**Kick-off memo: corded, tracked pool-cleaning robot**

Owners of private pools want floor, walls and waterline cleaned without a service visit. We need a tracked robot that scrubs and vacuums under water, fed by cable from our existing poolside unit.

**Volume and cost**
- 20,000 a year. Factory cost aim: 160 euros, without the poolside unit.

**Pool and supply**
- Pools up to 10 x 5 m and 2 m deep. The poolside unit stands 3.5 m back from the middle of a long side.
- The unit gives 24 V DC, 150 W continuous and up to 16 A for 5 s. It has two conductors, which also carry data on a 500 kHz carrier.

**Cleaning**
- Pump at least 13 m³/h with a clean filter.
- Travel at least 0.2 m/s and scrub a width of at least 200 mm.
- Climb walls and scrub the waterline.
- Hold 3 litres or 1 kg of debris, and keep back grit above 0.2 mm.

**Handling**
- The robot itself fits a space of 470 x 450 x 280 mm in its carton; the cable is coiled beside it.
- Under 7 kg dry.
- Sinks unaided when put in the water, and drains by itself while it is lifted out.
- The grip takes 200 N upward, because the robot comes out full of water. People will also haul it up by its cable: 200 N there too.
- The owner empties the filter without tools, and without dirt falling back into the pool.

**Environment and life**
- IP68 at 2 m, in chlorinated or salt water and full sun.
- 500 hours of cleaning before a repair. The scrubbing parts may wear sooner if the owner can change them.

Choice of processes and suppliers is open. Please report any target you can't meet.

---

**What the tracks must pull**

The hardest moment is the waterline, where the robot starts to leave the water while it scrubs. I size for its full dry weight at the brief's limit: 7 kg is 69 N, or 34 N a track. I allow 10 N at the tips of each side's brush, which is 0.4 N m at a radius of 39 mm.

The carton sets the wheels. With 296 mm between axles and a pitch radius of 56.5 mm, the tracks measure 420 mm over their lugs. Lifting then needs 34 N x 0.0565 m = 1.9 N m at each rear wheel.

The brush could have its own gear motor. That adds a motor, two shaft seals, a lead and a driver, which all work against the cost aim. Instead each front wheel turns its half of the brush through a gear, so the track motor pays: 0.4 x 2.875 / 0.9 = 1.3 N m. Each rear wheel needs 3.2 N m in all.

A 36 mm planetary motor gives 1.5 N m at 110 rpm. On the wheel's own axis it would fall short by half and drive three times too fast. So a 16-tooth acetal pinion drives 46 internal teeth inside the wheel, module 2. That gives 1.5 x 2.875 x 0.9 = 3.9 N m at 38 rpm, and 38.3 x 2π x 56.5 mm = 13.6 m/min, or 0.23 m/s. All four wheels are one PP moulding, since front and rear need the same ring gear.

The track is one TPU band, 38 x 3.4 mm, stretched on by 0.7 %. At about 50 MPa that is 0.007 x 50 x 129 mm² = 45 N in each run. Full drive force is 3.9 / 0.0565 = 69 N, so the slack run keeps about 10 N when new and I leave out a tensioner. But TPU relaxes, and once about a quarter of the 45 N is lost, that run goes loose at full drive. An aged band must be tried before release; if its cogs skip, the track needs a tensioner. A web on each wheel runs between two rows of cogs and guides the band both ways.

**Flow, and holding on to a wall**

13 m³/h is 3.6 l/s against perhaps half a metre of head. A centrifugal wheel at 3,000 rpm needs only about 20 mm of diameter for that head, far too small to pass the flow. An axial impeller suits it: 70 mm across, three blades, 1 mm of tip gap in its shroud. The motor is rated at 0.25 N m, about 80 W. The inlet is 30 x 130 mm, so water enters at 0.93 m/s, well above the speed at which sand sinks.

The jet leaves at the top and pushes the robot down, or against a wall. At 13 m³/h through a 72 mm bore the push is 3.6 kg/s x 0.89 m/s = 3.2 N. Four foam floats leave the robot about 0.4 kg heavy in water, or 4 N. At a friction of 0.6 it needs 6.5 N against the wall. The missing 3.3 N must come from suction under the inlet plate: 180 Pa over 84 x 220 mm. The dynamic pressure in the mouth is about 430 Pa, so this is plausible, but only a tank can show it.

**Filter in front, pump behind**

A filter that opens underneath is simple, but the owner must turn a wet machine over and dirt falls out. I use a basket that lifts out at the top, under a latched lid. It then can't share its place with the pump, so the basket stands ahead and the pump behind it. Inside it averages 120 x 213 x 153 mm, and about 3.6 litres remain after the inlet funnel and the cover's finger well. The walls are moulded onto 180 micron polyester mesh. A rubber flap over the inlet keeps dirt in when the pump stops.

The brush stands at the front and throws dirt back toward the inlet; a soft strip behind the mouth stops it there. Each half carries five soft PVC rings with 12 paddles each, and the floor bends the paddles by about 1 mm. To change the rings, the owner takes off the side covers, tracks, front wheels and their pinions, lifts the brush out and snaps off its inner discs by hand.

**One dry box**

Separate housings for three motors and a board would need sealed leads between them. One glass-filled PP box takes everything. The gear motors are 99.5 mm long and lie end to end in 228 mm, with the board on the floor ahead of them; the pump motor stands in a tower on the lid. Each shaft runs in two greased 8 x 22 x 5 seals. A 3 mm cord, squeezed by a fifth, seals the lid under ten screws.

The box sits on four posts of the hull, the farthest of them 224 mm from the left rear one. Over that length two mouldings won't agree closely enough for four round sockets. The left rear one is round and locates the box, the right rear one is a close slot that squares it, and the front two are wide slots. Each gear motor ends in a loose 7 mm hexagon, which takes up the remaining offset to the pinion's bearing in the hull.

**Lifting it out**

The grip is loaded 121 mm behind the front screws of the top frame. The four rear screws stand 62 and 51 mm behind them, so each pulls about 200 x 121 / 226 = 107 N. They sit on hollow buttresses of the shell, with beams that lead the load to its sides.

The cable ends in a moulded-on anchor with a square neck. An acetal fork under the deck catches it, so an upward pull presses the fork against the shell and doesn't load its screws.

Water leaves by a hinged door at the rear and by silicone flaps under the sump and the nose. Suction shuts all three in use.

The farthest corner needs 3.5 + 7.1 + 2 = 12.6 m of cable, so I specify 14 m of floating cable. It plugs into the box through an M12 socket.

**Making and servicing it**

At 20,000 a year nearly every shaped piece is injection moulded, with walls around 2.5 mm and draft along the way that each mould or slide opens. Outer covers are ASA for the sun. Wheels, rollers and pinions run as acetal against PP, ASA or stainless steel, none of which swells; screws and pins are stainless. Seals, motors, connectors and cable are bought.

The motor unit is closed and fitted with its impeller first, then set into the hull. The cable, already held in the shell, is plugged in next; then come the rear door, the shell with its frame and handle, the brush, pinions, wheels and tracks, the side covers, and last basket and lid. In service, two screws free the outlet grille, and the 70 mm impeller comes out upward through the 72 mm bore.

**Check against the brief**

- Carton: met, 420 x 401 x 248 mm.
- Mass: met at the 5.75 kg budget. My estimate of the pieces is nearer 6.3 kg, still under 7; to be weighed.
- Reach: met, 14 m against 12.6 m.
- Supply: met, 6.0 A x 24 V = 144 W. Every drive at its rating would take 6.3 A, or 151 W, so control holds the lasting total to 6.0 A by slowing the pump slightly, at a little cost in flow; the 4% to spare covers errors in measuring the current. Ordinary cleaning should take less; to be tested. All drives at their current limits take 8.1 A, so control also cuts back a blocked pump within the supply's 5 s.
- Data: the 500 kHz carrier is coupled in ahead of a choke; to be tested over the full cable with all motors running.
- Flow: estimated at 15 m³/h, or about 14.5 when control slows the pump to hold 6.0 A; to be tested.
- Speed: 0.23 m/s by gearing at 24 V, but not yet shown at the end of the cable. Its voltage drop could use up the margin, so the conductors must be sized for it.
- Scrubbed width: met, 234 mm, with gaps of 5.6 mm in the middle and 2 mm between rings.
- Walls and waterline: torque suffices; grip is to be tested. At the waterline the nose loses buoyancy, and the extra grip this takes must still be worked out.
- Debris: volume met, 3.6 litres; carrying 1 kg to be tested.
- Grit above 0.2 mm: met, the mesh holds back 0.18 mm. Bare plastic would leave gaps of 1.5 mm where the duct meets the basket and 0.5 mm beside the cover's catches. So a sponge ring 2 mm high is glued under the basket's inlet, where the duct's top squeezes it to 1.5 mm; the pump's suction holds the basket down on it. Rubber patches 0.5 mm thick cover the catch windows from outside and lap them by 3.5 mm or more; a fingertip still presses the catches through them.
- Sinks unaided: missed. Set in level, it traps an estimated 0.7 litres of air, more than its 0.4 kg of weight in water. About 0.2 litres of that stay in the basket because the patches close its catch windows, and the mesh ends 9 mm lower. The owner must rock it nose up. The shell's rear deck has four small bleed holes. Before release, shell, frame, handle and basket cover need more, at the top of each remaining air pocket, to leave well under 0.4 litres. Their places and sizes have to be worked out, as any that open into the suction side cost flow and those in the cover must hold back grit.
- Draining: to be tested.
- 200 N at the grip: the frame's screw threads see under 1 MPa. The handle's own rear screws have a shorter lever and pull 200 x 81 / 82 = 198 N each, about 1.3 MPa in their threads; the whole path is to be tested.
- 200 N on the cable: the anchor bears on the fork at 1.5 MPa; the deck is to be tested.
- Emptying: met, by a button, a lid and a lift-out basket.
- Changing the scrubbing parts: met, but it takes a screwdriver and both tracks must come off.
- IP68 and 500 hours: to be tested. Brushed motors and shaft seals are the likely limits.
- Chlorine, salt and sun: to be tested on aged parts, above all the acetal ones, which chlorine attacks. The latch spring must change from 304 to 316 stainless.
- Cost: not costed; quotes must settle it before release. The shared brush drive, common wheels, single dry box and missing tensioner serve it.

The cable has no swivel, so steering must undo its twist. That stays open until a full cleaning run; if it fails, the cable needs a swivel.

The model doesn't yet have the further bleed holes or the 316 spring.

design.py (build123d, millimetres) builds the pieces and their assembly, and ends with product, the parts list, where each made piece names the folder of its shop programs. Its other words: bodies: what moves as one, the first standing still; joins: how the copies of a body hold; joints: a tree, each at 0 in the pose drawn; after: joints that move first; holds_by: the pair that keeps a setting, or hand, or load; stops: copies that meet at the end of a range; couples: gears, screws, belts and cables; rolls: how it runs on the floor; springs: their two ends; cables: drawn only; order: each copy with the way it comes from, and how far; show: about six seconds of the product at work; comes_out: pulls right out; along: threaded on before the wire is fixed; bends: pressed aside as the other moves; limbs: a latch, tab or flap that bends as part of its piece; yearly: how many are made in a year; spec: the ratings, loads, sizes and flows of such a product; aside: pushed off its place meanwhile; drives: what moves each axis; tools: tool points with their payload. Part 1 of 4:

FILE: design.py
"""Corded, tracked pool cleaner: two track drives, a split front brush, an axial pump and a top-loading filter."""
import functools
import math

from build123d import *


WALL = 2.5
DRAFT = 0.6
SEAM = 0.5  # gap between neighbouring covers
SIDES = (1, -1)  # left, right

# The body is built on the plane of its rim: u forward, y left, h up, which is also the way its moulds open.
TILT, RIM_Z = 6.3, 153.5
RIM = Location((0, 0, RIM_Z), (0, TILT, 0))


def on_rim(x, z):
    """A point of the side view as (u, h)."""
    p = (RIM.inverse() * Pos(x, 0, z)).position
    return p.X, p.Z


def on_floor(u, h):
    """A point of the body as (x, z)."""
    p = (RIM * Pos(u, 0, h)).position
    return p.X, p.Z


def lean(length, angle=DRAFT):
    return abs(length) * math.tan(math.radians(angle))


def polar(r, angle, about=(0, 0)):
    return about[0] + r * math.cos(math.radians(angle)), about[1] + r * math.sin(math.radians(angle))


# Thread-forming screws: diameter -> (pilot hole, clearance hole, boss)
FIXING = {2.9: (2.3, 3.2, 6), 3.5: (2.8, 3.9, 7.2), 4.2: (3.3, 4.6, 8.4)}

# Tracks
WHEEL_X, WHEEL_Z = 148, 62
REAR, FRONT, PEAK, PEAK_INWARD = (-WHEEL_X, WHEEL_Z), (WHEEL_X, WHEEL_Z), (-97.8, 131.5), -80
TRACK_Y, TRACK_W = 181, 38
PITCH_R, PEAK_R = 56.5, 14.5  # the middle of the band at the wheels and at the upper roller; stretched on, it has the wheels' pitch
TRACK_SHORT = 1.5  # it is drawn at its moulded length, this much short of each wheel and of the roller: 0.7 % of stretch, 45 N in each run
BAND_IN, BAND_OUT, LUG_TOP = -1.7, 1.7, 5.5  # from the pitch line
LUGS, LUG_START, LUG_ROOT, LUG_CROWN, LUG_END_R = 43, -4.8, 10, 6.4, 2.5
GROOVE_AT, GROOVE_W, GROOVE_DEEP = 1.25, 1, 1.2
COG_TIP, COG_ROOT_W, COG_TIP_W, COG_LONG = -4.8, 5.4, 3.4, 28
GUIDE_WEB_T, COG_GAP = 2.4, 3.2  # a web on each wheel and on the roller runs between the two rows of cogs

# Wheels and gears
MODULE, RING_TEETH, PINION_TEETH, BACKLASH, GEAR_W = 2, 46, 16, 0.3, 8
GEAR_RATIO = RING_TEETH / PINION_TEETH
GEAR_REACH = MODULE * (RING_TEETH - PINION_TEETH) / 2
WHEEL_Y, WHEEL_W, WHEEL_TEETH, WHEEL_ROOT, WHEEL_TIP, WHEEL_RIM = 160, 35, 32, 51.5, PITCH_R + BAND_IN, 48.6
HUB_END, SPOKES, WINDOW_D = 31, 8, 14
BUSH_Y, BUSH_D, BUSH_WALL, BUSH_FLANGE, BUSH_SKIRT, BUSH_KEY, PLAY = 153, 16.4, 2.2, 28, 5, (1.6, 3), 0.3
DRUM_RIBS, DRUM_RIB_T, GUSSETS = 5, 1.3, 6
JOURNAL_D, JOURNAL_BORE, SOCKET_WALL = 16.4, 10.6, 2.3
POST_D, POST_BORE, ROLLER_Y, ROLLER_END, ROLLER_FLANGE = 12.6, 7, 163.4, 196, 25
DRIVE_ANGLE, BRUSH_ANGLE = -TILT, -53  # from a wheel's axis to its pinion
DRIVE, BRUSH = polar(GEAR_REACH, DRIVE_ANGLE, REAR), polar(GEAR_REACH, BRUSH_ANGLE, FRONT)

# Side covers
COVER_Y, COVER_WALL, COVER_LIP, COVER_INSET, COVER_EDGE_R = 200.5, 2.2, 4.2, 3.4, 1.5
FIELD, FIELD_R = [(-184, -12), (-82, 32.5), (320, -12)], 40  # the sunk field along the lower edge
FIELD_BLEND = [(0, 2.3), (2, 1.25), (5.5, 0.45), (13, -0.1)]  # height above its edge, depth
HOOKS = [(-40, 104, 1), (65, 92, 1), (-40, 48, -1), (65, 42, -1)]  # x, z, the way the barb points
HOOK_W, HOOK_T, HOOK_BARB, HOOK_NOSE = 12, 2.2, 0.7, 4.5
CLAW_W, CLAW_T, CLAW_BARB, CLAW_NOSE = 8, 1.4, 0.6, 3  # they hold its ends to the wheel bushes

# Outlines in plan: h, rear, front, half width, rear corner, front corner. The rear edge is bowed.
BOW_R = 1500
RIM_OUTLINE = (0, -198.5, 193, 193, 74, 72)
RIM_H, BAND_H, DECK_H, LEDGE_H = 5, 8.6, 21.5, 39
CANOPY = [(BAND_H, -195.4, 189.9, 189.9, 71, 69), (LEDGE_H, -189, 156.5, 152, 62, 47), (84, -166, 89, 82, 45, 28)]
TOP_AT, TOP_FALL = (-35, 64), 4.5  # the top plane: a point of it, and its slope against the rim
NOTCH_R, NOTCH_U, NOTCH_Y = 3, (-73, 24.5, 111), 109
SCOOP_U, SCOOP_R = -87, 8
TOP_EDGE_R, DECK_EDGE_R = 6, 2.2
BAND_BREAK_Y = 104
AIR_SLOTS = [(-180, -170, 106), (-162, -156, 48)]  # u in the middle, u at the ends, half length
AIR_SLOT_W, AIR_SLOT_DEEP, BLEED_L = 1.5, 1.2, 4  # the slots have a floor, open only at their ends
CABLE_AT, CABLE_D, LEAD_D = (-149, 136), 14, 7
ANCHOR_D, ANCHOR_NECK, ANCHOR_FOOT, ANCHOR_SCREW_U = 23.6, 16, 4, 17  # the stop that is moulded onto the cable
FORK, FORK_TOP = (44, 28, 3.5), 9
PLUG_GAP = (16, 8)  # width and height of the gap in the anchor's sleeve

# Hull: each outline with the way that its wall lies, inward and upward
HULL_TOP = RIM_H - WALL
TUB = [((HULL_TOP, -195.6, 190.1, 190.1, 71, 69), 1, 0), ((-4, -195.4, 189.9, 189.9, 71, 69), 1, 0.75),
       ((-12, -188.5, 180, 162, 64, 46), 0.6, 0.9), ((-15.5, -186.3, 178.4, 155, 64.5, 39), 0.85, 0.6), ((-23, -185, 177.5, 153, 65, 36), 1, 0.15),
       ((-75, -177, 172, 152, 69, 36), 1, 0.15),
       ((-118, -167, 168, 151, 69, 36), 1, 0.25), ((-132, -160, 163, 146, 65, 32), 0.8, 0.6), ((-142, -143, 150, 132, 55, 22), 0.45, 0.9)]
TUB_BANDS = [(0, 2), (1, 3), (2, 5), (4, 6), (5, 7), (6, 9)]
FLOOR_H, FLOOR_Z, FLAT_Y = -140, 14, 116
RECESS_U, RECESS_H, RECESS_R = 131, -53, 40  # the brush's recess
DRUM_AT, DRUM_R, DRUM_IN, DRUM_OUT = (-150, 58), 50.5, 123, 158.5
DRUM_FLAT_Z, DRUM_STEP_X, DRUM_SLOPE, DRUM_END_X = 15, -126, 25, -114
DRUM_LEAN = 9  # of the rear drum's inner face
PAD_U, PAD_Y, PAD_H = (-135, -116), 154, (-47, -36, -12)
SHELL_SCREW_U, SHELL_SCREW_Y, SHELL_SEAT_H, SHELL_SEAT_W = (-73, 24.5, 93), 157.6, -11, 8.8  # a driver passes between hull and track
VENT_HALF, VENT_SILL, VENT_R, VENT_DRAFT, BEAD_W, BEAD_HIGH = 63, -42.5, 18, 2, 6, 1.8
DOOR_U, DOOR_T, DOOR_PIN, DOOR_GAP, DOOR_SWING = -179.8, 2, 3.6, 0.7, 14
DOOR_AXIS, DOOR_LAP = (DOOR_U, -1), 3
RIBS, RIB_PITCH, RIB_T = 6, 20, 2.4
SUMP_U, SUMP_HALF, SUMP_H, FLAP_T = (-97, -50), 52, -148, 2
DRAIN_SCREW_U, FLAP_SCREW_Y, DRAIN_Y, DRAIN_HOLE, DRAIN_HOLE_AT = -57.5, (-40, 0, 40), (18, 30, 42), 12, (-76, 0)
WEEP_U, WEEP_W, WEEP_PITCH, WEEPS = (100, 114), 3, 16, 12
GUIDE_Y, GUIDE_U, GUIDE_PLAY = 52, 30, 1.2  # ribs that lead the basket onto the duct
BELLY, BELLY_Y, BELLY_D, BELLY_FLANGE, BELLY_FLANGES = (-84, 12.3), (97.3, 144.7), 10.5, 18, (113, 140)
BELLY_PIN, LUG_T = (4, 55), 3.5  # the rollers under the hull run on pins between lugs

# Top frame, handle, lid
FRAME_OVAL, FRAME_TOP_Z, FRAME_FOOT = (-60, 62.5, 169), 220.3, 4.5  # oval of the rear wall: centre and half axes
ROOT_U, GRIP_U, GRIP_Y, GRIP_R = -78.5, -149, 76, 14
HANDLE = [(36, -202, 0, 156.6, 76, 20), (84, -176, 0, 82.2, 41, 20)]
HANDLE_WALL, HANDLE_RIB_U, HANDLE_RIB_R = 3.2, -158.5, 22
HANDLE_EDGE, HANDLE_RISE, HANDLE_PLATE = (-95, 40.2), 10.3, 2.2  # its underside: a point, and the slope
GRIP_RELIEF = (-176, 7)  # where the underside leaves that plane toward the opening, and its slope
HANDLE_SCREWS = [(-106, 85), (-84, 85), (-103, 96.5), (-84, 96.5)]
PLATE_SCREWS = [(-170, 47, 3.5), (-122, 91, 3.5), (-111, 120, 2.9)]  # u, y, screw
FRAME_SCREWS = [(-106, 68), (-95, 113), (-44, 117)]  # the rear two pull on buttresses of the shell
BUTTRESS_W, BEAM_T, BEAM_PITCH = 9.6, 1.6, 11.2
ROOT_SEAT_H = 50
LID_SEAM = [(-27, 100), (-35.2, 114), (-31.5, 170)]  # u, y
CROWN = [(-60, 72.2, 1020), (20, 66, 1090), (90, 58.2, 1650), (175, 45.3, 6000)]  # u, h in the middle, radius across
HINGE, KNUCKLE_R, KNUCKLE_Y, LID_LUG_Y, PIN_D, PIN_L = (-31.5, 66.8), 3.8, (68, 80), (80.5, 88), 3, 20
LID_SWING = 180.9  # the open lid lies on the handle
PIN_TIGHT, KNURL_HIGH, KNURL_RIDGES = 0.03, 0.12, 12  # a pin's knurl bites at any tolerance of its moulded hole

# Latch
BUTTON_H, BUTTON_W, BUTTON_T, BUTTON_BACK, BUTTON_PROUD, BUTTON_TRAVEL = 27, 40, 12, 156, 1.2, 4
SLIDE_U, SLIDE_Y, SLIDE_T, SLIDE_BAR = 123, (13.5, 16.5), 6, 3.5
TONGUE_U, TONGUE_T, TONGUE_W, TONGUE_END, CATCH_H, PAWL_W, PAWL_TIP = 134.5, 2.4, 18, 24.4, 27.5, 8, 137
SPRING_U, SPRING_D, SPRING_WIRE, SPRING_FREE, SPRING_COILS = 143.5, 7, 0.7, 17, 6
LID_FOOT, BUMPER_AT, BUMPER, BUMPER_SQUEEZE = (128, 60), (10, 124), (12, 10), 3.5
GUIDE_SCREW, GUIDE_BED, GUIDE_T = (140, 26), BUTTON_H - SLIDE_T / 2 - 0.2, 2.2

# Pump and motor box
PUMP_U, PUMP_FACE, PUMP_D, PUMP_L, PUMP_PCD, PUMP_SHAFT, PUMP_FLAT = -78, -8, 68, 76, 40, 40, 16
SHAFT_D, SHAFT_FLAT, SHAFT_RAMP, PILOT_D, PILOT_H = 8, 7, 2.5, 19, 2.5
SEAL_D, SEAL_W, SEALS, SEAL_SHOULDER = 22, 5, 2, 3.5  # two shaft seals 8 x 22 x 5 with grease between them, in a bore reamed to H8 as for DIN 3760
SLINGER = (7.6, 26, 1.5)
PILOT_PLAY, SEAL_LEAD_IN = 0.05, 0.3
MOTOR_Y, MOTOR_D, MOTOR_GEAR, MOTOR_CAN, MOTOR_ENCODER = 114, 36, 39.5, 50, 10
MOTOR_PCD, MOTOR_TAP = 28, 8
MOTOR_SHAFT, MOTOR_HEX, MOTOR_HEX_L = 28, 7, 14  # ordered with the short can and a longer shaft, round where the seals' lips run
HEX_PLAY, PINION_HUB = 0.08, 14
BOX_U, BOX_R, BOX_FLOOR, BOX_TOP, BOX_LID_T, FLANGE_W, FLANGE_T = (-128, -40), 3, -129, -78, 3, 15.5, 4.3
CORD, CORD_AT, CORD_GROOVE = 3, 4.3, (3.9, 2.4)
BOX_SCREW_AT, BOX_SCREW_Y, BOX_SCREW_U = 11.3, (-100, -33, 33, 100), (-76,)
BOX_FEET, FOOT_POST, FOOT_W, FOOT_END, FOOT_SOCKET = [(-149, 66), (-52, 136)], 9, 22, 8, 3
FOOT_WAYS, FOOT_BOSS, FOOT_LEAD_IN = (180, 90), 14, 0.8
FOOT_PLAY, FOOT_HOLE = (0.1, 1), (FIXING[4.2][1], 5)  # the rear feet locate the unit; the front ones leave room for shrinkage
FOOT_SLOT = 1  # the left rear socket and its screw's hole are round; the other three are this much longer across the hull
SHROUD_D, SHROUD_H, SHROUD_SEAT, SHROUD_SCREW_R, SHROUD_LEGS = 72, (15, 47), 7, 30.5, 3
SHROUD_PLAY = 0.3  # to the shell's sleeve, a side
IMPELLER_D, IMPELLER_HUB, IMPELLER_H, BLADES, BLADE_PITCH, BLADE_SPAN = 70, 15, (16, 35), 3, 36, 96
BLADE_T, BLADE_EDGE = (3.2, 1.8), 0.8  # thickness at root and tip; the arched back thins to a land at the leading and trailing edge
GRILLE_VANES, GRILLE_RINGS, VANE_T = 12, (9, 18, 27), 1.2
GRILLE_SEAT, GRILLE_SCREW_Y, GRILLE_EAR = 50, 43, 9.6
GUARD_FINS, GUARD_R, GUARD_T = 18, (31.5, 36.8), 2
SOCKET_AT, CLIP_AT, CLIP_SEAT, CLIP_REACH = (-60, -88), (-114.5, -44), -63, 11
BOARD_U, BOARD_H, BOARD_SIZE, BOARD_T, BOARD_CORNER, BOARD_HOLES = -64, -121, (42, 170), 1.6, 3, (33, 161)
POUCH_AT, POUCH = (-64, 100), (36, 12, 30)

# Inlet, filter and floats
INLET_U, INLET, DUCT_TOP = 50, (30, 130), -89.5
INLET_RING = 2  # height of the sponge ring under the basket's inlet; the duct's top squeezes it by 0.5
PLATE_U, PLATE_HALF, PLATE_DEEP, PLATE_WALL = (6, 90), 110, 4.5, 2.2
INLET_SCREWS = [(30, 92), (78, 92)]
STRIP_U, STRIP_L, STRIP_T, STRIP_HEAD, STRIP_DEEP = 16, 206, 2, 7, 12  # it stands behind the mouth; the way from the brush is open
NOSE_U, NOSE_HALF, NOSE_T, NOSE_HOLE = (70, 119), 104, 1, 9
BASKET_U, BASKET_HALF, BASKET_R, BASKET_FLOOR = (-17, 112), 111, 10, -112
BASKET_WALL, BASKET_DRAFT, BASKET_RIM, CHIMNEY_TOP = 2, 2, 5, -86
BASKET_TOP = LEDGE_H + BASKET_WALL
MESH_T, MESH_H, MESH_LAP, BAR_W = 0.5, (-103, 14), 4, 6
CATCH_W, CATCH_T, CATCH_BARB, CATCH_WINDOW = 18, 1.6, 1.8, (19, 29)
CATCH_PATCH = (28, 17, 0.5)  # it keeps grit from passing beside a catch, and just clears the shell's opening
WELL_U, WELL_W, WELL_DEEP = (68, 103), 76, 14
CHIMNEY_FLARE, KEY_U, KEY_HIGH, KEY_FOOT = 14, -6, 3.5, -15
BAIL_AXIS, BAIL_REACH, BAIL_GRIP, BAIL_ARM, BAIL_T, BAIL_R = (35, 45.5), 62, 13, 6, 5, 8  # the basket hangs from it at the lean of its well
EAR_Y, EAR_R, BAIL_EYE, BAIL_PIN_L, BAIL_SWING = (113, 116), 5, 8, 12, 152.3
FLOAT_U, FLOAT_Y, FLOAT_H, FLOAT_PEGS = (-70, 56), (115, 150), (-16, LEDGE_H - WALL), ((-22, 133), (8, 133))
FLOAT_SHIFTS = [(0, 0, 0), (-104, -47, DECK_H - LEDGE_H)]  # a pair beside the basket, and a pair under the rear deck

# Brush
BRUSH_R, BRUSH_END, RINGS, FINS, FIN_T = 39, 121.5, 5, 12, 1.6  # the floor bends each paddle by 1
CORE_D, CORE_BORE, DISC_D, DISC_T = 36, 29.4, 54, 2.5
HEX_AF, HEX_L, GUIDE_D, KEY = 13, 16, 8, (3, 1.5)
DISC_Y, DISC_SPIGOT, HUB_D = 0.3, 17, 13
DISC_BARB, DISC_BARB_W, DISC_BARB_AT, THRUST_D, THRUST_H = 0.55, 4, 11, 21, 1.3
RING_W = (BRUSH_END - DISC_Y - 2 * DISC_T) / RINGS


# ---------------------------------------------------------------- shared features

def along_y(u, h, y=0):
    """A plane whose z runs to the left through (u, h)."""
    return Plane(origin=(u, y, h), x_dir=(1, 0, 0), z_dir=(0, 1, 0))


def pin(at, d, start, end, angle=DRAFT, plane=Plane.XY):
    """A round boss or core pin along z: d across at its tip (end), thicker by its draft at its root (start)."""
    root = Plane(origin=plane.from_local_coords((*at, start)), x_dir=plane.x_dir, z_dir=plane.z_dir * (end - start))
    if not angle:
        return Solid.make_cylinder(d / 2, abs(end - start), root)
    return Solid.make_cone(d / 2 + math.copysign(lean(end - start, angle), angle), d / 2, abs(end - start), root)


def slot_pin(at, d, longer, start, end, angle=DRAFT):
    """The core pin of a slot that is d wide at its tip (end), and so much longer along y."""
    if not longer:
        return pin(at, d, start, end, angle)
    with BuildPart() as core:
        for h, g in ((start, lean(end - start, angle)), (end, 0)):
            with BuildSketch(Plane.XY.offset(h)):
                with Locations(at):
                    SlotCenterToCenter(longer, d + 2 * g, rotation=90)
        loft(ruled=True)
    return core.part


def pilot_hole(at, d, mouth, end):
    """The cored hole for a thread-forming screw of diameter d; it has its size half way down."""
    return pin(at, FIXING[d][0] - lean(end - mouth), mouth, end)


def slab(u0, u1, y0, y1, start, end, r=0, angle=DRAFT):
    """A rib or block along z with corners of radius r: these sizes at its tip (end), larger by its draft at its root."""
    grow = math.copysign(lean(end - start, angle), angle)
    with BuildPart() as block:
        for h, g in ((start, grow), (end, 0)):
            with BuildSketch(Plane.XY.offset(h)):
                with Locations(((u0 + u1) / 2, (y0 + y1) / 2)):
                    if r:
                        RectangleRounded(abs(u1 - u0) + 2 * g, abs(y1 - y0) + 2 * g, r + g)
                    else:
                        Rectangle(abs(u1 - u0) + 2 * g, abs(y1 - y0) + 2 * g)
        loft(ruled=True)
    return block.part


def side_sketch(points, y, rounds=None):
    """A polygon of (u, h) in the plane at y; rounds: corner number -> radius."""
    with BuildSketch(Plane.XZ.offset(-y)) as profile:
        with BuildLine():
            Polyline(*points, close=True)
        make_face()
        for k, r in (rounds or {}).items():
            fillet(profile.vertices().sort_by_distance((*points[k], 0))[0], r)
    return profile.sketch


def across(points, y0, y1, rounds=None):
    """That polygon drawn across from y0 to y1."""
    with BuildPart() as bar:
        extrude(side_sketch(points, y0, rounds), amount=y1 - y0, dir=(0, 1, 0))
    return bar.part


def under(at, slope, drop=0):
    """All below a line of the side view that passes through at and falls forward by slope."""
    h = lambda u: at[1] - (u - at[0]) * math.tan(math.radians(slope)) - drop / math.cos(math.radians(slope))
    return across([(-260, h(-260)), (260, h(260)), (260, -250), (-260, -250)], -230, 230)


def guide_rib(points, y):
    """A thin upright rib at y with that outline of (u, h)."""
    (u0, u1), (low, high) = ((min(c), max(c)) for c in zip(*points))
    return across(points, y - 3, y + 3) & slab(u0 - 1, u1 + 1, y - 0.6, y + 0.6, low, high)


def both(shape):
    return [shape, shape.mirror(Plane.XZ)]


def paired(points):
    return [(u, side * y) for u, y in points for side in SIDES]


def outline(row, inset=0, lift=0):
    """One outline in plan, moved inward by inset and upward by lift."""
    h, rear, front, half, r_rear, r_front = row
    rear, front, half, r_rear, r_front = rear + inset, front - inset, half - inset, r_rear - inset, r_front - inset
    bow = BOW_R - inset
    turn = math.degrees(math.asin((half - r_rear) / (bow - r_rear)))
    corner = polar(bow - r_rear, 180 - turn, (rear + bow, 0))
    nose = (front - r_front, half - r_front)
    left = [polar(r_rear, 180 - turn, corner), polar(r_rear, 135 - turn / 2, corner), (corner[0], half), (nose[0], half), polar(r_front, 45, nose), (front, nose[1])]
    right = [(u, -y) for u, y in left]
    with BuildSketch(Plane.XY.offset(h + lift)) as plan:
        with BuildLine():
            ThreePointArc(left[0], (rear, 0), right[0])
            for half_outline in (right, left):
                ThreePointArc(*half_outline[:3])
                Line(*half_outline[2:4])
                ThreePointArc(*half_outline[3:])
            Line(right[5], left[5])
        make_face()
    return plan.sketch


def gate_land(piece, way, deep):
    """Takes the feather edge off a piece's front (way 1) or rear (-1), which leaves a land for its gate."""
    box = piece.part.bounding_box()
    end = box.max.X if way > 0 else box.min.X
    add(slab(end - way * deep, end + way, -200, 200, 0, 99, angle=0), mode=Mode.SUBTRACT)


def lofted(sections):
    with BuildPart() as body:
        loft(sections, ruled=len(sections) == 2)
    return body.part


# ---------------------------------------------------------------- tracks

def track_runs():
    """The pitch line as moulded, from the rear wheel forward along the floor: for each wheel the straight run to it and the wrap round it."""
    wheels = [(polar(TRACK_SHORT, inward, at), r) for at, inward, r in ((REAR, 0, PITCH_R), (FRONT, 180, PITCH_R), (PEAK, PEAK_INWARD, PEAK_R))]
    pairs = list(zip(wheels, wheels[1:] + wheels[:1]))
    normals = [math.degrees(math.atan2(b[1] - a[1], b[0] - a[0]) - math.acos((ra - rb) / math.dist(a, b))) for (a, ra), (b, rb) in pairs]
    return [(a, ra, b, rb, n, (m - n) % 360) for ((a, ra), (b, rb)), n, m in zip(pairs, normals, normals[1:] + normals[:1])]


TRACK_L = sum(math.dist(polar(ra, n, a), polar(rb, n, b)) + rb * math.radians(wrap) for a, ra, b, rb, n, wrap in track_runs())
COG_PITCH = TRACK_L / LUGS / 2


def on_track(s):
    """The place on the pitch line after s, with its y pointing outward."""
    s %= TRACK_L
    for a, ra, b, rb, n, wrap in track_runs():
        straight, arc = math.dist(polar(ra, n, a), polar(rb, n, b)), rb * math.radians(wrap)
        if s <= straight:
            return Location(polar(s, n + 90, polar(ra, n, a)), n - 90)
        if s <= straight + arc:
            n += math.degrees((s - straight) / rb)
            return Location(polar(rb, n, b), n - 90)
        s -= straight + arc


def track_outline(out, z=0):
    """The face within a line that runs beside the pitch line."""
    with BuildSketch(Plane.XY.offset(z)) as loop:
        with BuildLine():
            for a, ra, b, rb, n, wrap in track_runs():
                Line(polar(ra + out, n, a), polar(rb + out, n, b))
                ThreePointArc(*[polar(rb + out, n + wrap * f, b) for f in (0, 0.5, 1)])
        make_face()
    return loop.sketch


def cog_sketch():
    with BuildSketch() as cog:
        Polygon((-COG_TIP_W / 2, COG_TIP), (COG_TIP_W / 2, COG_TIP), (COG_ROOT_W / 2, BAND_IN + 0.6), (-COG_ROOT_W / 2, BAND_IN + 0.6), align=None)
    return cog.sketch


def cog_places(side):
    # The cogs stand in the two rows by turns, so that the track leaves a plain mould
    return [on_track(LUG_START + k * COG_PITCH) for k in range(SIDES.index(side), 2 * LUGS, 2)]


def make_track():
    with BuildPart() as lug:
        with BuildSketch():
            Polygon((-LUG_ROOT / 2, 0.5), (LUG_ROOT / 2, 0.5), (LUG_CROWN / 2, LUG_TOP), (-LUG_CROWN / 2, LUG_TOP), align=None)
        extrude(amount=TRACK_W / 2, both=True)
        fillet(lug.edges().filter_by(Axis.X).group_by(Axis.Y)[-1], LUG_END_R)
        with Locations((GROOVE_AT, LUG_TOP), (-GROOVE_AT, LUG_TOP)):
            Box(GROOVE_W, 2 * GROOVE_DEEP, TRACK_W, mode=Mode.SUBTRACT)
    with BuildPart(mode=Mode.PRIVATE) as cog:
        extrude(cog_sketch(), amount=(COG_LONG - COG_GAP) / 4, both=True)
    with BuildPart() as track:
        extrude(track_outline(BAND_OUT), amount=TRACK_W / 2, both=True)
        extrude(track_outline(BAND_IN), amount=TRACK_W / 2, both=True, mode=Mode.SUBTRACT)
        with Locations(*[on_track(LUG_START + 2 * k * COG_PITCH) for k in range(LUGS)]):
            add(lug.part)
        with Locations(*[place * Pos(0, 0, side * (COG_LONG + COG_GAP) / 4) for side in SIDES for place in cog_places(side)]):
            add(cog.part)
    return track.part


def cover_body(w):
    """The side cover's outside, or what lies w inside it; z points outward from its face."""
    with BuildPart() as body:
        extrude(track_outline(-COVER_INSET - w, -COVER_LIP - w), amount=COVER_LIP, taper=2)
        if w < COVER_EDGE_R / 2:
            fillet(body.edges().group_by(Axis.Z)[-1], COVER_EDGE_R)
        for rise, deep in FIELD_BLEND:
            with BuildSketch(Plane.XY.offset(-w - deep)) as field:
                with Locations((0, rise)):
                    Polygon(*FIELD[::-1], align=None)
                fillet(field.vertices().sort_by(Axis.Y)[-1], FIELD_R)
        loft(ruled=True, mode=Mode.SUBTRACT)
    return body.part


def hull_side(x, z):
    """How far the hull's side wall stands from the middle at that place."""
    h = on_rim(x, z)[1]
    (high, *_), (low, *_) = next(pair for pair in zip(TUB, TUB[1:]) if pair[1][0][0] <= h)
    return low[3] + (high[3] - low[3]) * (h - low[0]) / (high[0] - low[0])


def hook_notch(x, z, way, reach=3):
    """The notch in a cover's hook in which the hull's wall sits."""
    wall = hull_side(x, z) - COVER_Y
    return slab(x - HOOK_W, x + HOOK_W, z, z + way * reach, wall - WALL - 0.15, wall + 0.25, angle=0)


BUSH_NECK = WHEEL_Y + HUB_END + PLAY - BUSH_Y
CLAW_CATCH = BUSH_Y + BUSH_NECK - BUSH_SKIRT - 0.15 - COVER_Y
CLAWS = [(x, z, way) for x, z in (REAR, FRONT) for way in SIDES]


def claw_notch(x, z, way):
    """The notch in a cover's claw in which the rim of a wheel bush sits."""
    return slab(x + way * (BUSH_FLANGE / 2 - 2), x + way * (BUSH_FLANGE / 2 + 0.2), z - CLAW_W, z + CLAW_W, CLAW_CATCH, -COVER_LIP - 0.8, angle=0)


def make_right_cover():
    with BuildPart() as cover:
        add(cover_body(0))
        add(cover_body(COVER_WALL), mode=Mode.SUBTRACT)
        # Hollow pegs centre it in the wheel bushes and on the roller's post; ribs bear on the bushes and keep it off the wheels
        d = BUSH_D - 2 * BUSH_WALL
        for x, z in (REAR, FRONT):
            add(slab(x - 0.6, x + 0.6, z - BUSH_FLANGE / 2, z + BUSH_FLANGE / 2, -1, BUSH_Y + BUSH_NECK + BUSH_WALL - COVER_Y))
            add(pin((x, z), d, -1, -16))
            add(pin((x, z), d - 3.4, -17, -COVER_WALL), mode=Mode.SUBTRACT)
        for x, z, way in CLAWS:
            crest, tip = x + way * (BUSH_FLANGE / 2 - CLAW_BARB), CLAW_CATCH - CLAW_NOSE
            add(slab(crest, x + way * (BUSH_FLANGE / 2 + 0.2 + CLAW_T), z - CLAW_W / 2, z + CLAW_W / 2, -1, tip))
            add([claw_notch(x, z, way), across([(crest - way * 0.2, tip), (crest + way * 0.9, tip), (crest - way * 0.2, CLAW_CATCH - 0.4)], z - CLAW_W, z + CLAW_W)], mode=Mode.SUBTRACT)
        add(pin(PEAK, POST_BORE + 0.4, -1, -14) - pin(PEAK, POST_BORE - 2.4, -15, -1.5))
        # Four hooks snap into the hull's side; with the basket out, a finger presses them free from within
        for x, z, way in HOOKS:
            tip = hull_side(x, z) - COVER_Y - WALL - HOOK_NOSE
            crest = z + way * HOOK_BARB
            add(slab(x - HOOK_W / 2, x + HOOK_W / 2, crest, crest - way * HOOK_T, -1, tip))
            add(hook_notch(x, z, way), mode=Mode.SUBTRACT)
            with BuildSketch(Plane.YZ.offset(x)):
                Polygon((z - way * 0.3, tip), (crest + way * 0.3, tip + HOOK_NOSE - 0.5), (crest + way * 0.3, tip), align=None)
            extrude(amount=HOOK_W, both=True, mode=Mode.SUBTRACT)
        # Ribs keep the wide face flat
        add(slab(-88, 88, 70, 71.2, -1, -7))
        for x in (-70, 12, 85):
            add(slab(x - 0.6, x + 0.6, 38, 110, -1, -6.5))
    return cover.part


def make_left_cover():
    with BuildPart() as cover:
        add(make_right_cover())
        mirror(about=Plane.XY, mode=Mode.REPLACE)
    return cover.part


# ---------------------------------------------------------------- hull

@functools.cache
def tub(w):
    """The hull's outside, or what lies w inside it."""
    with BuildPart() as body:
        for first, last in TUB_BANDS:
            add(lofted([outline(row, w * inward, w * upward) for row, inward, upward in TUB[first:last]]))
    return body.part


def underside(w):
    """What the floor and the brush's recess take from the tub; it rises toward the sides for draft."""
    def section(y, g):
        knee = (FLOOR_H + g - floor_h(0, g)) / math.tan(math.radians(TILT))
        return side_sketch([(-230, FLOOR_H + g), (knee, FLOOR_H + g), (RECESS_U - g, floor_h(RECESS_U - g, g)), (RECESS_U + 1.6 - g, RECESS_H + g),
                            (230, RECESS_H + 10 + g), (230, -190), (-230, -190)], y, {2: 10 - g, 3: RECESS_R + g})
    with BuildPart() as cut:
        extrude(section(-FLAT_Y, w), amount=2 * FLAT_Y, dir=(0, 1, 0))
        add(both(lofted([section(FLAT_Y, w), section(DRUM_OUT + 10, w + lean(DRUM_OUT + 10 - FLAT_Y, 1))])))
    return cut.part


def sump(w):
    return slab(SUMP_U[0] + w, SUMP_U[1] - w, -SUMP_HALF + w, SUMP_HALF - w, FLOOR_H + WALL + 1, SUMP_H + w, 4 - w, 3)


def drum_plane(front, off=0):
    """The inner face of a left drum, which leans out toward the floor."""
    u, h = on_rim(*(FRONT if front else DRUM_AT))
    return Plane(origin=(u, DRUM_IN + off + (0 if front else 2), h), x_dir=(1, 0, 0), z_dir=(0, 1, lean(1, DRAFT if front else DRUM_LEAN)))


def drum_sketch(front, y, inset, reach=0):
    """The side view of a wheel's drum: round, with a flat below; the rear one runs up under the track."""
    centre = FRONT if front else DRUM_AT
    r, flat = DRUM_R - inset, DRUM_FLAT_Z + inset
    dip = math.degrees(math.asin((centre[1] - flat) / r))
    arc = lambda *angles: ThreePointArc(*[on_rim(*polar(r, a, centre)) for a in angles])
    with BuildSketch(Plane.XZ.offset(-y)) as drum:
        with BuildLine():
            if front:
                top = arc(-dip, 90, 180 + dip)
                Line(top @ 1, top @ 0)
            else:
                back = arc(90 + DRUM_SLOPE, 180, 180 + dip)
                x, z = polar(r, 90 + DRUM_SLOPE, centre)
                end, step, shelf = DRUM_END_X - inset + reach, DRUM_STEP_X - inset, 45 + inset
                corners = [(step, flat), (step, shelf), (end, shelf), (end, z + lean(end - x, DRUM_SLOPE))]
                Polyline(back @ 1, *[on_rim(*c) for c in corners], back @ 0)
        make_face()
    return drum.sketch


def drum(front):
    """A wheel's drum, open toward the wheel."""
    draft = lean(DRUM_OUT - DRUM_IN + 15)
    with BuildPart() as cup:
        loft([drum_sketch(front, DRUM_IN - 15, -draft), drum_sketch(front, DRUM_OUT, 0)], ruled=True)
        split(bisect_by=drum_plane(front))
        with BuildPart(mode=Mode.SUBTRACT):
            loft([drum_sketch(front, DRUM_IN - 14, 1.9 + draft, 8), drum_sketch(front, DRUM_OUT + 1, 1.9, 8)], ruled=True)
            split(bisect_by=drum_plane(front, WALL))
    return cup.part


def vent_notch(grow, u0=-230, u1=-150, top=12):
    """The U of the rear vent, drawn through the hull's wall."""
    half, sill = VENT_HALF + grow, VENT_SILL - grow
    wide = half + lean(top - sill, VENT_DRAFT)
    with BuildPart() as notch:
        with BuildSketch(Plane.YZ.offset(u0)) as u:
            Polygon((-half, sill), (half, sill), (wide, top), (-wide, top), align=None)
            fillet(u.vertices().group_by(Axis.Y)[0], VENT_R + grow)
        extrude(amount=u1 - u0)
    return notch.part


SHELL_SCREWS = paired((u, SHELL_SCREW_Y) for u in SHELL_SCREW_U)


def screw_pocket(u, w):
    """The pocket under the left flare for a shell screw's head, or its outside w further up."""
    r = SHELL_SEAT_W / 2 + w
    with BuildPart() as pocket:
        with BuildSketch(Plane.XY.offset(SHELL_SEAT_H + w)):
            with BuildLine():
                ThreePointArc((u + r, SHELL_SCREW_Y), (u, SHELL_SCREW_Y - r), (u - r, SHELL_SCREW_Y))
                Polyline((u - r, SHELL_SCREW_Y), (u - r - 1, 200), (u + r + 1, 200), (u + r, SHELL_SCREW_Y))
            make_face()
        extrude(amount=14, dir=(0, 0, -1), taper=-0.6)
    return pocket.part


@functools.cache
def hull_room(w):
    with BuildPart() as room:
        add(tub(w))
        add(underside(w), mode=Mode.SUBTRACT)
        add(sump(w))
        for u in SHELL_SCREW_U:
            add(both(screw_pocket(u, w)), mode=Mode.SUBTRACT)
    return room.part


def floor_h(u, up=0):
    """The level part of the hull's underside at u."""
    return (FLOOR_Z + up - RIM_Z + u * math.sin(math.radians(TILT))) / math.cos(math.radians(TILT))


def tube_y(at, d, bore, start, end):
    """A socket on the left side, drawn toward the wheel: d and bore at its mouth."""
    plane = along_y(*on_rim(*at))
    return pin((0, 0), d, start, end, plane=plane) - pin((0, 0), bore - 2 * lean(end - start + 2), end + 1, start - 1, plane=plane)


def hook_window(x, z, way):
    with BuildPart() as window:
        add(slab(x - HOOK_W / 2 - 0.3, x + HOOK_W / 2 + 0.3, 140, 160, z - way * 0.05, z - way * (HOOK_T + 0.4), angle=0).moved(RIM.inverse()))
    return window.part


def pinion_bore(at, start):
    """The plain bearing of a pinion in the hull's side."""
    return pin((0, 0), JOURNAL_D + PLAY - 2 * lean(WHEEL_Y - start), WHEEL_Y, start, plane=along_y(*on_rim(*at)))


def post_core(at):
    """The hollow of a post for the motor box, drawn from below."""
    return pin(at, 5.6, FLOOR_H - 5, BOX_TOP - FLANGE_T - 15)


def duct_hole():
    return slab(INLET_U - INLET[0] / 2 - 3, INLET_U + INLET[0] / 2 + 3, -INLET[1] / 2 - 3, INLET[1] / 2 + 3, FLOOR_H - 5, FLOOR_H + 15, 8)


def inlet_pilot(at):
    return pilot_hole(at, 3.5, floor_h(at[0]) - 2, floor_h(at[0]) + 12)


def belly_pin_hole():
    return pin((0, 0), BELLY_PIN[0] - PIN_TIGHT, BELLY_Y[0] - LUG_T - 2, BELLY_Y[1] + LUG_T + 2, 0, along_y(*on_rim(*BELLY)))


def spokes(at, count, first, rib):
    """Copies of a rib round an axis on the left side; first: where one of them points in the side view."""
    return [rib.rotate(Axis.Z, 360 * k / count - first - TILT).moved(Location(along_y(*on_rim(*at)))) for k in range(count)]


def drum_ribs(front):
    """They tie a wheel's socket to its drum and to the pinion's bearing."""
    rib = slab(BUSH_D / 2 + 1.2, DRUM_R + 15, -DRUM_RIB_T / 2, DRUM_RIB_T / 2, DRUM_IN - 10, DRUM_OUT - 1)
    with BuildPart() as ribs:
        add(spokes(FRONT, DRUM_RIBS, BRUSH_ANGLE, rib) if front else spokes(REAR, DRUM_RIBS, DRIVE_ANGLE, rib))
        extrude(drum_sketch(front, DRUM_IN - 15, 1), amount=60, dir=(0, 1, 0), mode=Mode.INTERSECT)
        split(bisect_by=drum_plane(front, 1))
    return ribs.part


def door_seat():
    """A U behind the vent door's edge, between the cheeks."""
    top, low = DOOR_AXIS[1] - DOOR_PIN / 2 - 0.4, VENT_SILL - 30
    wall = across([(DOOR_U - 0.2, low), (DOOR_U + 2.6, low), (DOOR_U + 2, top), (DOOR_U + 0.3, top), (DOOR_U, VENT_SILL + DOOR_LAP), (DOOR_U, VENT_SILL - 1)], -VENT_HALF - 2, VENT_HALF + 2)
    return (wall & tub(WALL / 2)) - vent_notch(-DOOR_LAP)


def basket_guides():
    """Ribs on the hull's floor, close round the foot of the basket; they fall back above it."""
    def edge(face, out, reach, top):
        foot = face - out * (lean(LEDGE_H - BASKET_FLOOR, BASKET_DRAFT) - GUIDE_PLAY)
        return [(foot, FLOOR_H - 2), (foot, BASKET_FLOOR), (foot + out * 3, DUCT_TOP), (reach, top), (reach, FLOOR_H - 2)]
    rear = guide_rib(edge(BASKET_U[0], -1, BASKET_U[0] - 5.5, BOX_TOP + 4), GUIDE_Y)
    front = guide_rib(edge(BASKET_U[1], 1, RECESS_U + 14, RECESS_H), GUIDE_Y - 4)
    side = guide_rib(edge(BASKET_HALF, 1, 152, RECESS_H), -GUIDE_U).rotate(Axis.Z, 90)
    return [half for rib in (rear, front, side) for half in both(rib & hull_room(WALL / 2))]


def make_hull():
    pilot, clear, boss = FIXING[4.2]
    socket_end, tube_end = WHEEL_Y + GEAR_W - 0.4, WHEEL_Y - 0.6
    with BuildPart() as left:
        add([drum(False), drum(True)])
        # Ribbed sockets with a key for the wheel bushes, bearings for the pinions, and the roller's post on its gussets
        add([drum_ribs(False), drum_ribs(True)])
        for at, floor in ((REAR, BUSH_Y - 14.3), (FRONT, DRUM_IN + WALL)):
            bore = BUSH_D + 2 * lean(socket_end - BUSH_Y) + PLAY
            add(tube_y(at, bore + 2 * SOCKET_WALL, bore, DRUM_IN + 1, socket_end))
            add(pin((0, 0), boss, DRUM_IN + 1, BUSH_Y, plane=along_y(*on_rim(*at))))
            add(spokes(at, 2, -TILT, slab(boss / 2 - 1, bore / 2 + 1, -BUSH_KEY[0] / 2, BUSH_KEY[0] / 2, DRUM_IN + 1, BUSH_Y - PLAY)))
            add(pin((0, 0), pilot - lean(BUSH_Y - floor), BUSH_Y, floor, plane=along_y(*on_rim(*at))), mode=Mode.SUBTRACT)
        for at in (DRIVE, BRUSH):
            add(pin((0, 0), JOURNAL_D + PLAY + 2 * SOCKET_WALL, DRUM_IN + 1, tube_end, plane=along_y(*on_rim(*at))))
        add(tube_y(PEAK, POST_D - 2 * lean(ROLLER_END - ROLLER_Y), POST_BORE + 1, 145, ROLLER_END))
        gusset = slab(POST_D / 2 - 1, 25, -DRUM_RIB_T / 2, DRUM_RIB_T / 2, 148, ROLLER_Y - PLAY) & pin((0, 0), POST_D + 4.4, 148, ROLLER_Y, 38)
        add(spokes(PEAK, GUSSETS, 30, gusset))
        u, h = on_rim(*BELLY)
        for y in (BELLY_Y[0] - PLAY - LUG_T / 2, BELLY_Y[1] + PLAY + LUG_T / 2):  # the belly roller's lugs
            lug = across([(u - 4.5, h - 4.5), (u + 4.5, h - 4.5), (u + 9, -100), (u - 9, -100)], y - 5, y + 5, {0: 4, 1: 4})
            add(lug & slab(u - 10, u + 10, y - LUG_T / 2 + 0.3, y + LUG_T / 2 - 0.3, -100, h - 5))
        add(belly_pin_hole(), mode=Mode.SUBTRACT)
        # The flat pad at the rear corner
        loft([side_sketch([(PAD_U[0] - g, PAD_H[0] - g), (PAD_U[1] + g, PAD_H[1] - g), (PAD_U[1] + g, PAD_H[2]), (PAD_U[0] - g, PAD_H[2])], y) for y, g in ((140, 0.5), (PAD_Y, 0))], ruled=True)
    with BuildPart() as hull:
        add(tub(0))
        add(underside(0), mode=Mode.SUBTRACT)
        add([sump(0), *both(left.part)])
        add(tub(-BEAD_HIGH) & vent_notch(BEAD_W, top=-5))  # the raised frame of the vent
        add(hull_room(WALL), mode=Mode.SUBTRACT)
        # Cheeks with open bearings for the vent door, and the seat onto which the pump sucks it
        cheek = slab(-200, DOOR_AXIS[0] + 5, VENT_HALF + 0.8, VENT_HALF + 4, -90, DOOR_AXIS[1] + DOOR_PIN / 2 - 0.2) & tub(WALL / 2)
        add(both(cheek))
        add(vent_notch(0), mode=Mode.SUBTRACT)
        add(slab(DOOR_AXIS[0] - DOOR_PIN / 2 - 0.2, DOOR_AXIS[0] + DOOR_PIN / 2 + 0.2, -VENT_HALF - 8, VENT_HALF + 8, HULL_TOP, DOOR_AXIS[1]), mode=Mode.SUBTRACT)
        add(pin((0, 0), DOOR_PIN + 0.4, -VENT_HALF - 8, VENT_HALF + 8, 0, along_y(*DOOR_AXIS)), mode=Mode.SUBTRACT)
        add(door_seat())
        # Posts for the motor box, bosses for the inlet plate and the drain flap, slots of the drain
        for at in paired(BOX_FEET):
            add(pin(at, FOOT_POST, FLOOR_H, BOX_TOP - FLANGE_T) & tub(WALL / 2) - underside(WALL / 2))
            add([post_core(at), pilot_hole(at, 4.2, BOX_TOP, BOX_TOP - FLANGE_T - 16)], mode=Mode.SUBTRACT)
        for at in paired(INLET_SCREWS):
            add(pin(at, FIXING[3.5][2], floor_h(at[0], 1.2), floor_h(at[0]) + 14))
            add(inlet_pilot(at), mode=Mode.SUBTRACT)
        for y in FLAP_SCREW_Y:
            add(pin((DRAIN_SCREW_U, y), FIXING[2.9][2], SUMP_H + 1, SUMP_H + 8.5))
            add(pilot_hole((DRAIN_SCREW_U, y), 2.9, SUMP_H, SUMP_H + 7), mode=Mode.SUBTRACT)
        add([slab(SUMP_U[0] + 6, SUMP_U[1] - 16, side * y - 4, side * y + 4, SUMP_H - 1, SUMP_H + 4, 3, 0) for y in DRAIN_Y for side in SIDES], mode=Mode.SUBTRACT)
        add(pin(DRAIN_HOLE_AT, DRAIN_HOLE, SUMP_H - 1, SUMP_H + 4, 0), mode=Mode.SUBTRACT)
        add(duct_hole(), mode=Mode.SUBTRACT)
        add(basket_guides())
        # Slots over the nose flap empty the nose, which hangs lowest when the robot is carried
        with BuildSketch(Plane.XY.offset(floor_h(WEEP_U[0], -1))):
            with Locations((sum(WEEP_U) / 2, 0)):
                with GridLocations(0, WEEP_PITCH, 1, WEEPS):
                    SlotOverall(WEEP_U[1] - WEEP_U[0], WEEP_W)
        extrude(amount=2 * WALL + 1, mode=Mode.SUBTRACT)
        add([pin(at, clear, SHELL_SEAT_H - 1, SHELL_SEAT_H + 5, 0) for at in SHELL_SCREWS], mode=Mode.SUBTRACT)
        for cut in (*[screw_pocket(u, 0) for u in SHELL_SCREW_U], *[hook_window(*hook) for hook in HOOKS], pinion_bore(DRIVE, 135), pinion_bore(BRUSH, DRUM_IN - 3)):
            add(both(cut), mode=Mode.SUBTRACT)
    return hull.part

def make_vent_door():
    back = DOOR_U - DOOR_T
    with BuildPart() as door:
        # A tray whose rim and ribs follow the hull's rear wall; all of it is drawn rearward
        face = vent_notch(-DOOR_GAP, DOOR_U, DOOR_U + 1, 0.6).faces().sort_by(Axis.X)[0]
        extrude(face, amount=18, dir=(-1, 0, 0), taper=1)
        with BuildPart(mode=Mode.SUBTRACT):
            face = vent_notch(-DOOR_GAP - 2.2, back, back + 1, -3.6).faces().sort_by(Axis.X)[0]
            extrude(face, amount=18, dir=(-1, 0, 0), taper=-1)
            with BuildSketch(Plane.YZ.offset(back)):
                with GridLocations(RIB_PITCH, 0, RIBS, 1):
                    Rectangle(RIB_T + 0.4, 120)
            extrude(amount=-19, taper=1, mode=Mode.SUBTRACT)
        wall = [(-170, 2), (back - 1, 0.8), (-193.5, -2.2), (-193.5, -6), (-188, -14), (-186, -22), (-183.3, VENT_SILL - 1), (-170, VENT_SILL - 1)]
        add(across(wall, -80, 80, {4: 12}), mode=Mode.INTERSECT)
        add(pin((0, 0), DOOR_PIN, -VENT_HALF - 4.5, VENT_HALF + 4.5, 0, along_y(*DOOR_AXIS)))
    return door.part


# ---------------------------------------------------------------- shell, top frame, handle and lid

@functools.cache
def canopy(w):
    """The sloping sides that shell, frame and lid share, or what lies w inside them."""
    rows = [outline(row, w * inward, -w * down) for row, (inward, down) in zip(CANOPY, ((1, 0.5), (0.62, 0.8), (0.55, 0.85)))]
    with BuildPart() as body:
        loft(rows, ruled=True)
    return body.part


def scoop(w, top=100):
    """What the rear deck takes from the canopy."""
    return across([(-230, DECK_H - w), (SCOOP_U + w, DECK_H - w), (SCOOP_U + w + lean(top - DECK_H, 2), top), (-230, top)], -220, 220, {1: SCOOP_R + w})


@functools.cache
def shell_body(w):
    low = (RIM_H - 1, *CANOPY[0][1:])
    with BuildPart() as body:
        add(canopy(w))
        split(bisect_by=Plane.XY.offset(LEDGE_H - w), keep=Keep.BOTTOM)
        add(scoop(w), mode=Mode.SUBTRACT)
        if not w:
            deck = body.faces().filter_by_position(Axis.Z, DECK_H - 0.01, DECK_H + 0.01).sort_by(SortBy.AREA)[-1]
            fillet(deck.edges().filter_by(lambda e: e.center().X < SCOOP_U - SCOOP_R - 1), DECK_EDGE_R)
        loft([outline(low, w - 0.15, -w), outline(CANOPY[0], w, -w / 2)], ruled=True)
        loft([outline(RIM_OUTLINE, w, -w), outline(RIM_OUTLINE, w + 0.15, RIM_H - w)], ruled=True)
    return body.part


def rim_notches():
    with BuildPart() as notches:
        add([pin((0, 0), 2 * NOTCH_R, -220, 220, 0, along_y(u, 0)) for u in NOTCH_U])
        add([pin((side * NOTCH_Y, 0), 2 * NOTCH_R, -220, 220, 0, Plane.YZ) for side in SIDES])
        add(lofted([outline(RIM_OUTLINE, WALL + 0.3, -5), outline(RIM_OUTLINE, WALL + 0.3, 5)]), mode=Mode.SUBTRACT)
    return notches.part


def skirt_u(h):
    """The shell's front face at that height."""
    (h0, _, u0, *_), (h1, _, u1, *_) = CANOPY[:2]
    return u0 + (u1 - u0) * (h - h0) / (h1 - h0)


def oblong(grow, u0, u1):
    """The button's outline, drawn along u."""
    with BuildPart() as bar:
        with BuildSketch(Plane.YZ.offset(u0)):
            with Locations((0, BUTTON_H)):
                SlotOverall(BUTTON_W + 2 * grow, BUTTON_T + 2 * grow)
        extrude(amount=u1 - u0)
    return bar.part


def shroud_hole():
    """The bore of the sleeve round the shroud, with its lead-in."""
    d, low = SHROUD_D + 2 * (WALL + SHROUD_PLAY + lean(SHROUD_H[1] - LEDGE_H)), DECK_H - WALL
    return pin((PUMP_U, 0), d, low - 1, LEDGE_H + 1) + pin((PUMP_U, 0), d + 0.4, low - 0.01, low + 0.8, 40)


def buttresses(w):
    """Hollow ribs on the deck, hidden by the frame, that carry its rear screws; or what lies w inside them."""
    r = BUTTRESS_W / 2 + WALL - w
    return [half for u, y in FRAME_SCREWS[:2] for half in both(slab(u - r, SCOOP_U + 12, y - r, y + r, DECK_H - (WALL + 1 if w else 1), LEDGE_H - w, r - 0.5, 1))]


ANCHOR_SCREWS = [(CABLE_AT[0] + side * ANCHOR_SCREW_U, CABLE_AT[1]) for side in SIDES]


def make_shell():
    _, clear, boss = FIXING[4.2]
    under_ledge = LEDGE_H - WALL
    sleeve = SHROUD_D + 2 * (WALL + SHROUD_PLAY) + 4.4
    with BuildPart() as shell:
        add([shell_body(0), *buttresses(0), pin((PUMP_U, 0), sleeve, DECK_H - 1, LEDGE_H)])
        # The band above the rim is lower across the middle of the rear
        rear_slope = lofted([outline(CANOPY[0], 0.15, RIM_H + 1 - BAND_H), outline(CANOPY[0], 3.3, DECK_H + 2 - BAND_H)])
        add(slab(-210, -186, -BAND_BREAK_Y, BAND_BREAK_Y, DECK_H + 1, RIM_H + 1.4, angle=3) - rear_slope, mode=Mode.SUBTRACT)
        with BuildPart(mode=Mode.SUBTRACT):
            add([shell_body(WALL), *buttresses(WALL)])
            add(pin((PUMP_U, 0), sleeve, LEDGE_H, DECK_H - WALL), mode=Mode.SUBTRACT)
            # Beams under the ledge take the handle's load to the side walls
            (_, y), _, (u, _) = FRAME_SCREWS
            for side in SIDES:
                beam = side * BEAM_PITCH / 2
                add(both(slab(u + beam - BEAM_T / 2, u + beam + BEAM_T / 2, 24, 185, LEDGE_H, DECK_H - WALL)), mode=Mode.SUBTRACT)
                add(both(slab(SCOOP_U - 4, u + BEAM_PITCH / 2, y + beam + side * 0.5 - BEAM_T / 2, y + beam + side * 0.5 + BEAM_T / 2, LEDGE_H, DECK_H - 1)), mode=Mode.SUBTRACT)
            # A sleeve and two bosses for the cable's anchor
            add([pin(CABLE_AT, ANCHOR_D + 4, DECK_H, FORK_TOP), *[pin(at, FIXING[3.5][2], DECK_H, FORK_TOP) for at in ANCHOR_SCREWS]], mode=Mode.SUBTRACT)
            # Bosses for the hull's and the latch's screws, pegs for the floats, ribs over the latch
            for at in SHELL_SCREWS:
                add(pin(at, boss, LEDGE_H, -1), mode=Mode.SUBTRACT)
            add([half for u in SHELL_SCREW_U for half in both(slab(u - 0.7, u + 0.7, SHELL_SCREW_Y + 3, 186, LEDGE_H, RIM_H + 2))], mode=Mode.SUBTRACT)
            add([pin(at, FIXING[3.5][2], LEDGE_H, GUIDE_BED) for at in paired([GUIDE_SCREW])], mode=Mode.SUBTRACT)
            for du, dy, dh in FLOAT_SHIFTS:
                add([pin(at, 7, LEDGE_H, 16 + dh) - pin(at, 3.6, 15 + dh, LEDGE_H) for at in paired((u + du, y + dy) for u, y in FLOAT_PEGS)], mode=Mode.SUBTRACT)
            add(both(slab(SLIDE_U - 3, SPRING_U - 3, SLIDE_Y[0] + 0.7, SLIDE_Y[1] - 0.7, LEDGE_H, BUTTON_H + SLIDE_T / 2 + 0.25)), mode=Mode.SUBTRACT)
            # A baffle closes the gap over the vent door, and its two cheeks keep the door's pivots down
            low = DOOR_AXIS[1] + DOOR_PIN / 2 + 0.25
            add(slab(DOOR_U - 0.4, DOOR_U + 1.1, -VENT_HALF - 3, VENT_HALF + 3, DECK_H, low), mode=Mode.SUBTRACT)
            for rear, tip in ((-191.2, low), (-200, HULL_TOP + 0.2)):
                add(both(slab(rear, DOOR_U + 4, VENT_HALF + 2.2, VENT_HALF + 3.6, DECK_H, tip)), mode=Mode.SUBTRACT)
        for at in SHELL_SCREWS:
            add(pin(at, boss - 0.2, 1, SHELL_SEAT_H + WALL))
            add(pilot_hole(at, 4.2, SHELL_SEAT_H, 29.5), mode=Mode.SUBTRACT)
        add([pilot_hole(at, 3.5, 20, under_ledge) for at in paired([GUIDE_SCREW])], mode=Mode.SUBTRACT)
        add(rim_notches(), mode=Mode.SUBTRACT)
        # Openings for the pump, the basket, the lid's tongue, the button and the cable
        add([shroud_hole(), oblong(PLAY, BUTTON_BACK + 1, 200), pin(CABLE_AT, ANCHOR_D + PLAY, DECK_H + 1, FORK_TOP - 1)], mode=Mode.SUBTRACT)
        add([pilot_hole(at, 3.5, FORK_TOP - 1, DECK_H - 2) for at in ANCHOR_SCREWS], mode=Mode.SUBTRACT)
        # A gap in the sleeve, on the fork's open side, lets the cable's elbow plug swing through the deck
        (u, y), (wide, high) = CABLE_AT, PLUG_GAP
        add(slab(u - wide / 2, u + wide / 2, y, y + ANCHOR_D / 2 + 3, FORK_TOP - 1, FORK_TOP + high), mode=Mode.SUBTRACT)
        add(slab(BASKET_U[0] - 0.6, BASKET_U[1] + 0.6, -BASKET_HALF - 0.6, BASKET_HALF + 0.6, LEDGE_H + 1, under_ledge - 1, BASKET_R + 0.6, 0), mode=Mode.SUBTRACT)
        add(both(slab(KEY_U - 3.5, KEY_U + 3.5, BASKET_HALF - 2, BASKET_HALF + KEY_HIGH + 0.7, LEDGE_H + 1, under_ledge - 1, 1, 0)), mode=Mode.SUBTRACT)
        add(slab(TONGUE_U - 0.8, TONGUE_U + 7, -TONGUE_W / 2 - 0.8, TONGUE_W / 2 + 0.8, LEDGE_H + 1, under_ledge - 1, 1, 0), mode=Mode.SUBTRACT)
        add([pin(at, clear, under_ledge - 1, LEDGE_H + 1, 0) for at in paired(FRAME_SCREWS)], mode=Mode.SUBTRACT)
        # Two curved slots let the air out from under the deck, by holes too small to rob the inlet
        with BuildSketch(Plane.XY.offset(DECK_H + 1)):
            for middle, end, half in AIR_SLOTS:
                SlotArc(Edge.make_three_point_arc((end, -half), (middle, 0), (end, half)), AIR_SLOT_W)
        extrude(amount=AIR_SLOT_DEEP + 1, dir=(0, 0, -1), mode=Mode.SUBTRACT)
        for middle, end, half in AIR_SLOTS:
            arc = Edge.make_three_point_arc((end, -half), (middle, 0), (end, half))
            with BuildSketch(Plane.XY.offset(DECK_H)):
                for start in (0.02, 0.98 - BLEED_L / arc.length):
                    SlotArc(arc.trim(start, start + BLEED_L / arc.length), AIR_SLOT_W - 0.3)
            extrude(amount=WALL + 0.1, dir=(0, 0, -1), mode=Mode.SUBTRACT)
    return shell.part


def oval(w, foot=0):
    """What lies within the frame's rear wall; foot: its blend into the deck."""
    u, a, b = FRAME_OVAL

    def ring(h, grow):
        g = grow - w - lean(h - LEDGE_H, 2) * math.copysign(1, h - LEDGE_H)
        with BuildSketch(Plane.XY.offset(h)) as plan:
            with BuildLine():
                EllipticalCenterArc((u, 0), a + g, b + g, start_angle=90, arc_size=180)
                Polyline((u, -b - g), (0, -b - g), (0, b + g), (u, b + g))
            make_face()
        return plan.sketch
    with BuildPart() as body:
        if foot:
            loft([ring(DECK_H - 3, foot + 0.1), ring(DECK_H + 0.8, foot)], ruled=True)
            loft([ring(DECK_H + 0.8, foot), ring(DECK_H + 3, foot / 3), ring(DECK_H + 9, 0)])
        loft([ring(DECK_H + 9 if foot else DECK_H - 4, 0), ring(90, 0)], ruled=True)
    return body.part


def behind_lid(gap):
    """All that lies behind the lid's rear seam, moved forward by gap."""
    left = [(u + gap, y) for u, y in LID_SEAM]
    with BuildPart() as rear:
        with BuildSketch():
            Polygon(*[(u, -y) for u, y in left[::-1]], *left, (-230, left[-1][1]), (-230, -left[-1][1]), align=None)
        extrude(amount=100)
    return rear.part


def frame_top(w):
    """All below the frame's level deck and its two shoulders."""
    with BuildPart() as body:
        add(under(on_rim(0, FRAME_TOP_Z), -TILT, w))
        add([shoulder & under(TOP_AT, TOP_FALL, w) for shoulder in both(slab(ROOT_U + w + 0.6, 0, GRIP_Y + w + 0.6, 200, 45, 75, angle=2))])
    return body.part


ROOT_PAIRS = [HANDLE_SCREWS[:2], HANDLE_SCREWS[2:]]


def root_sockets(w):
    """The wells in the frame in which the handle's roots sit."""
    r = FIXING[4.2][2] / 2 + 0.2 + w
    return [half for (u0, y), (u1, _) in ROOT_PAIRS for half in both(slab(u0 - r, u1 + r, y - r, y + r, 62, ROOT_SEAT_H - w, r - 0.5))]


@functools.cache
def frame_body(w):
    with BuildPart() as body:
        add(canopy(w))
        add(oval(w, FRAME_FOOT if not w else 0), mode=Mode.INTERSECT)
        add(frame_top(w), mode=Mode.INTERSECT)
        if not w:
            fillet(body.edges().filter_by(lambda e: abs(e.center().Y) > 100 and e.center().Z > 62 and abs(e.tangent_at(0.5).X) > 0.9 and e.center().X > ROOT_U), TOP_EDGE_R)
    return body.part


GRILLE_SCREWS = paired([(PUMP_U, GRILLE_SCREW_Y)])


def grille_plan(out, start, end):
    """The grille's ring with its two ears, grown by out."""
    r = GRILLE_EAR / 2 + out
    return pin((PUMP_U, 0), SHROUD_D + 3 + 2 * out, start, end, 1) + slab(PUMP_U - r, PUMP_U + r, -GRILLE_SCREW_Y - r, GRILLE_SCREW_Y + r, start, end, r - 0.5, 1)
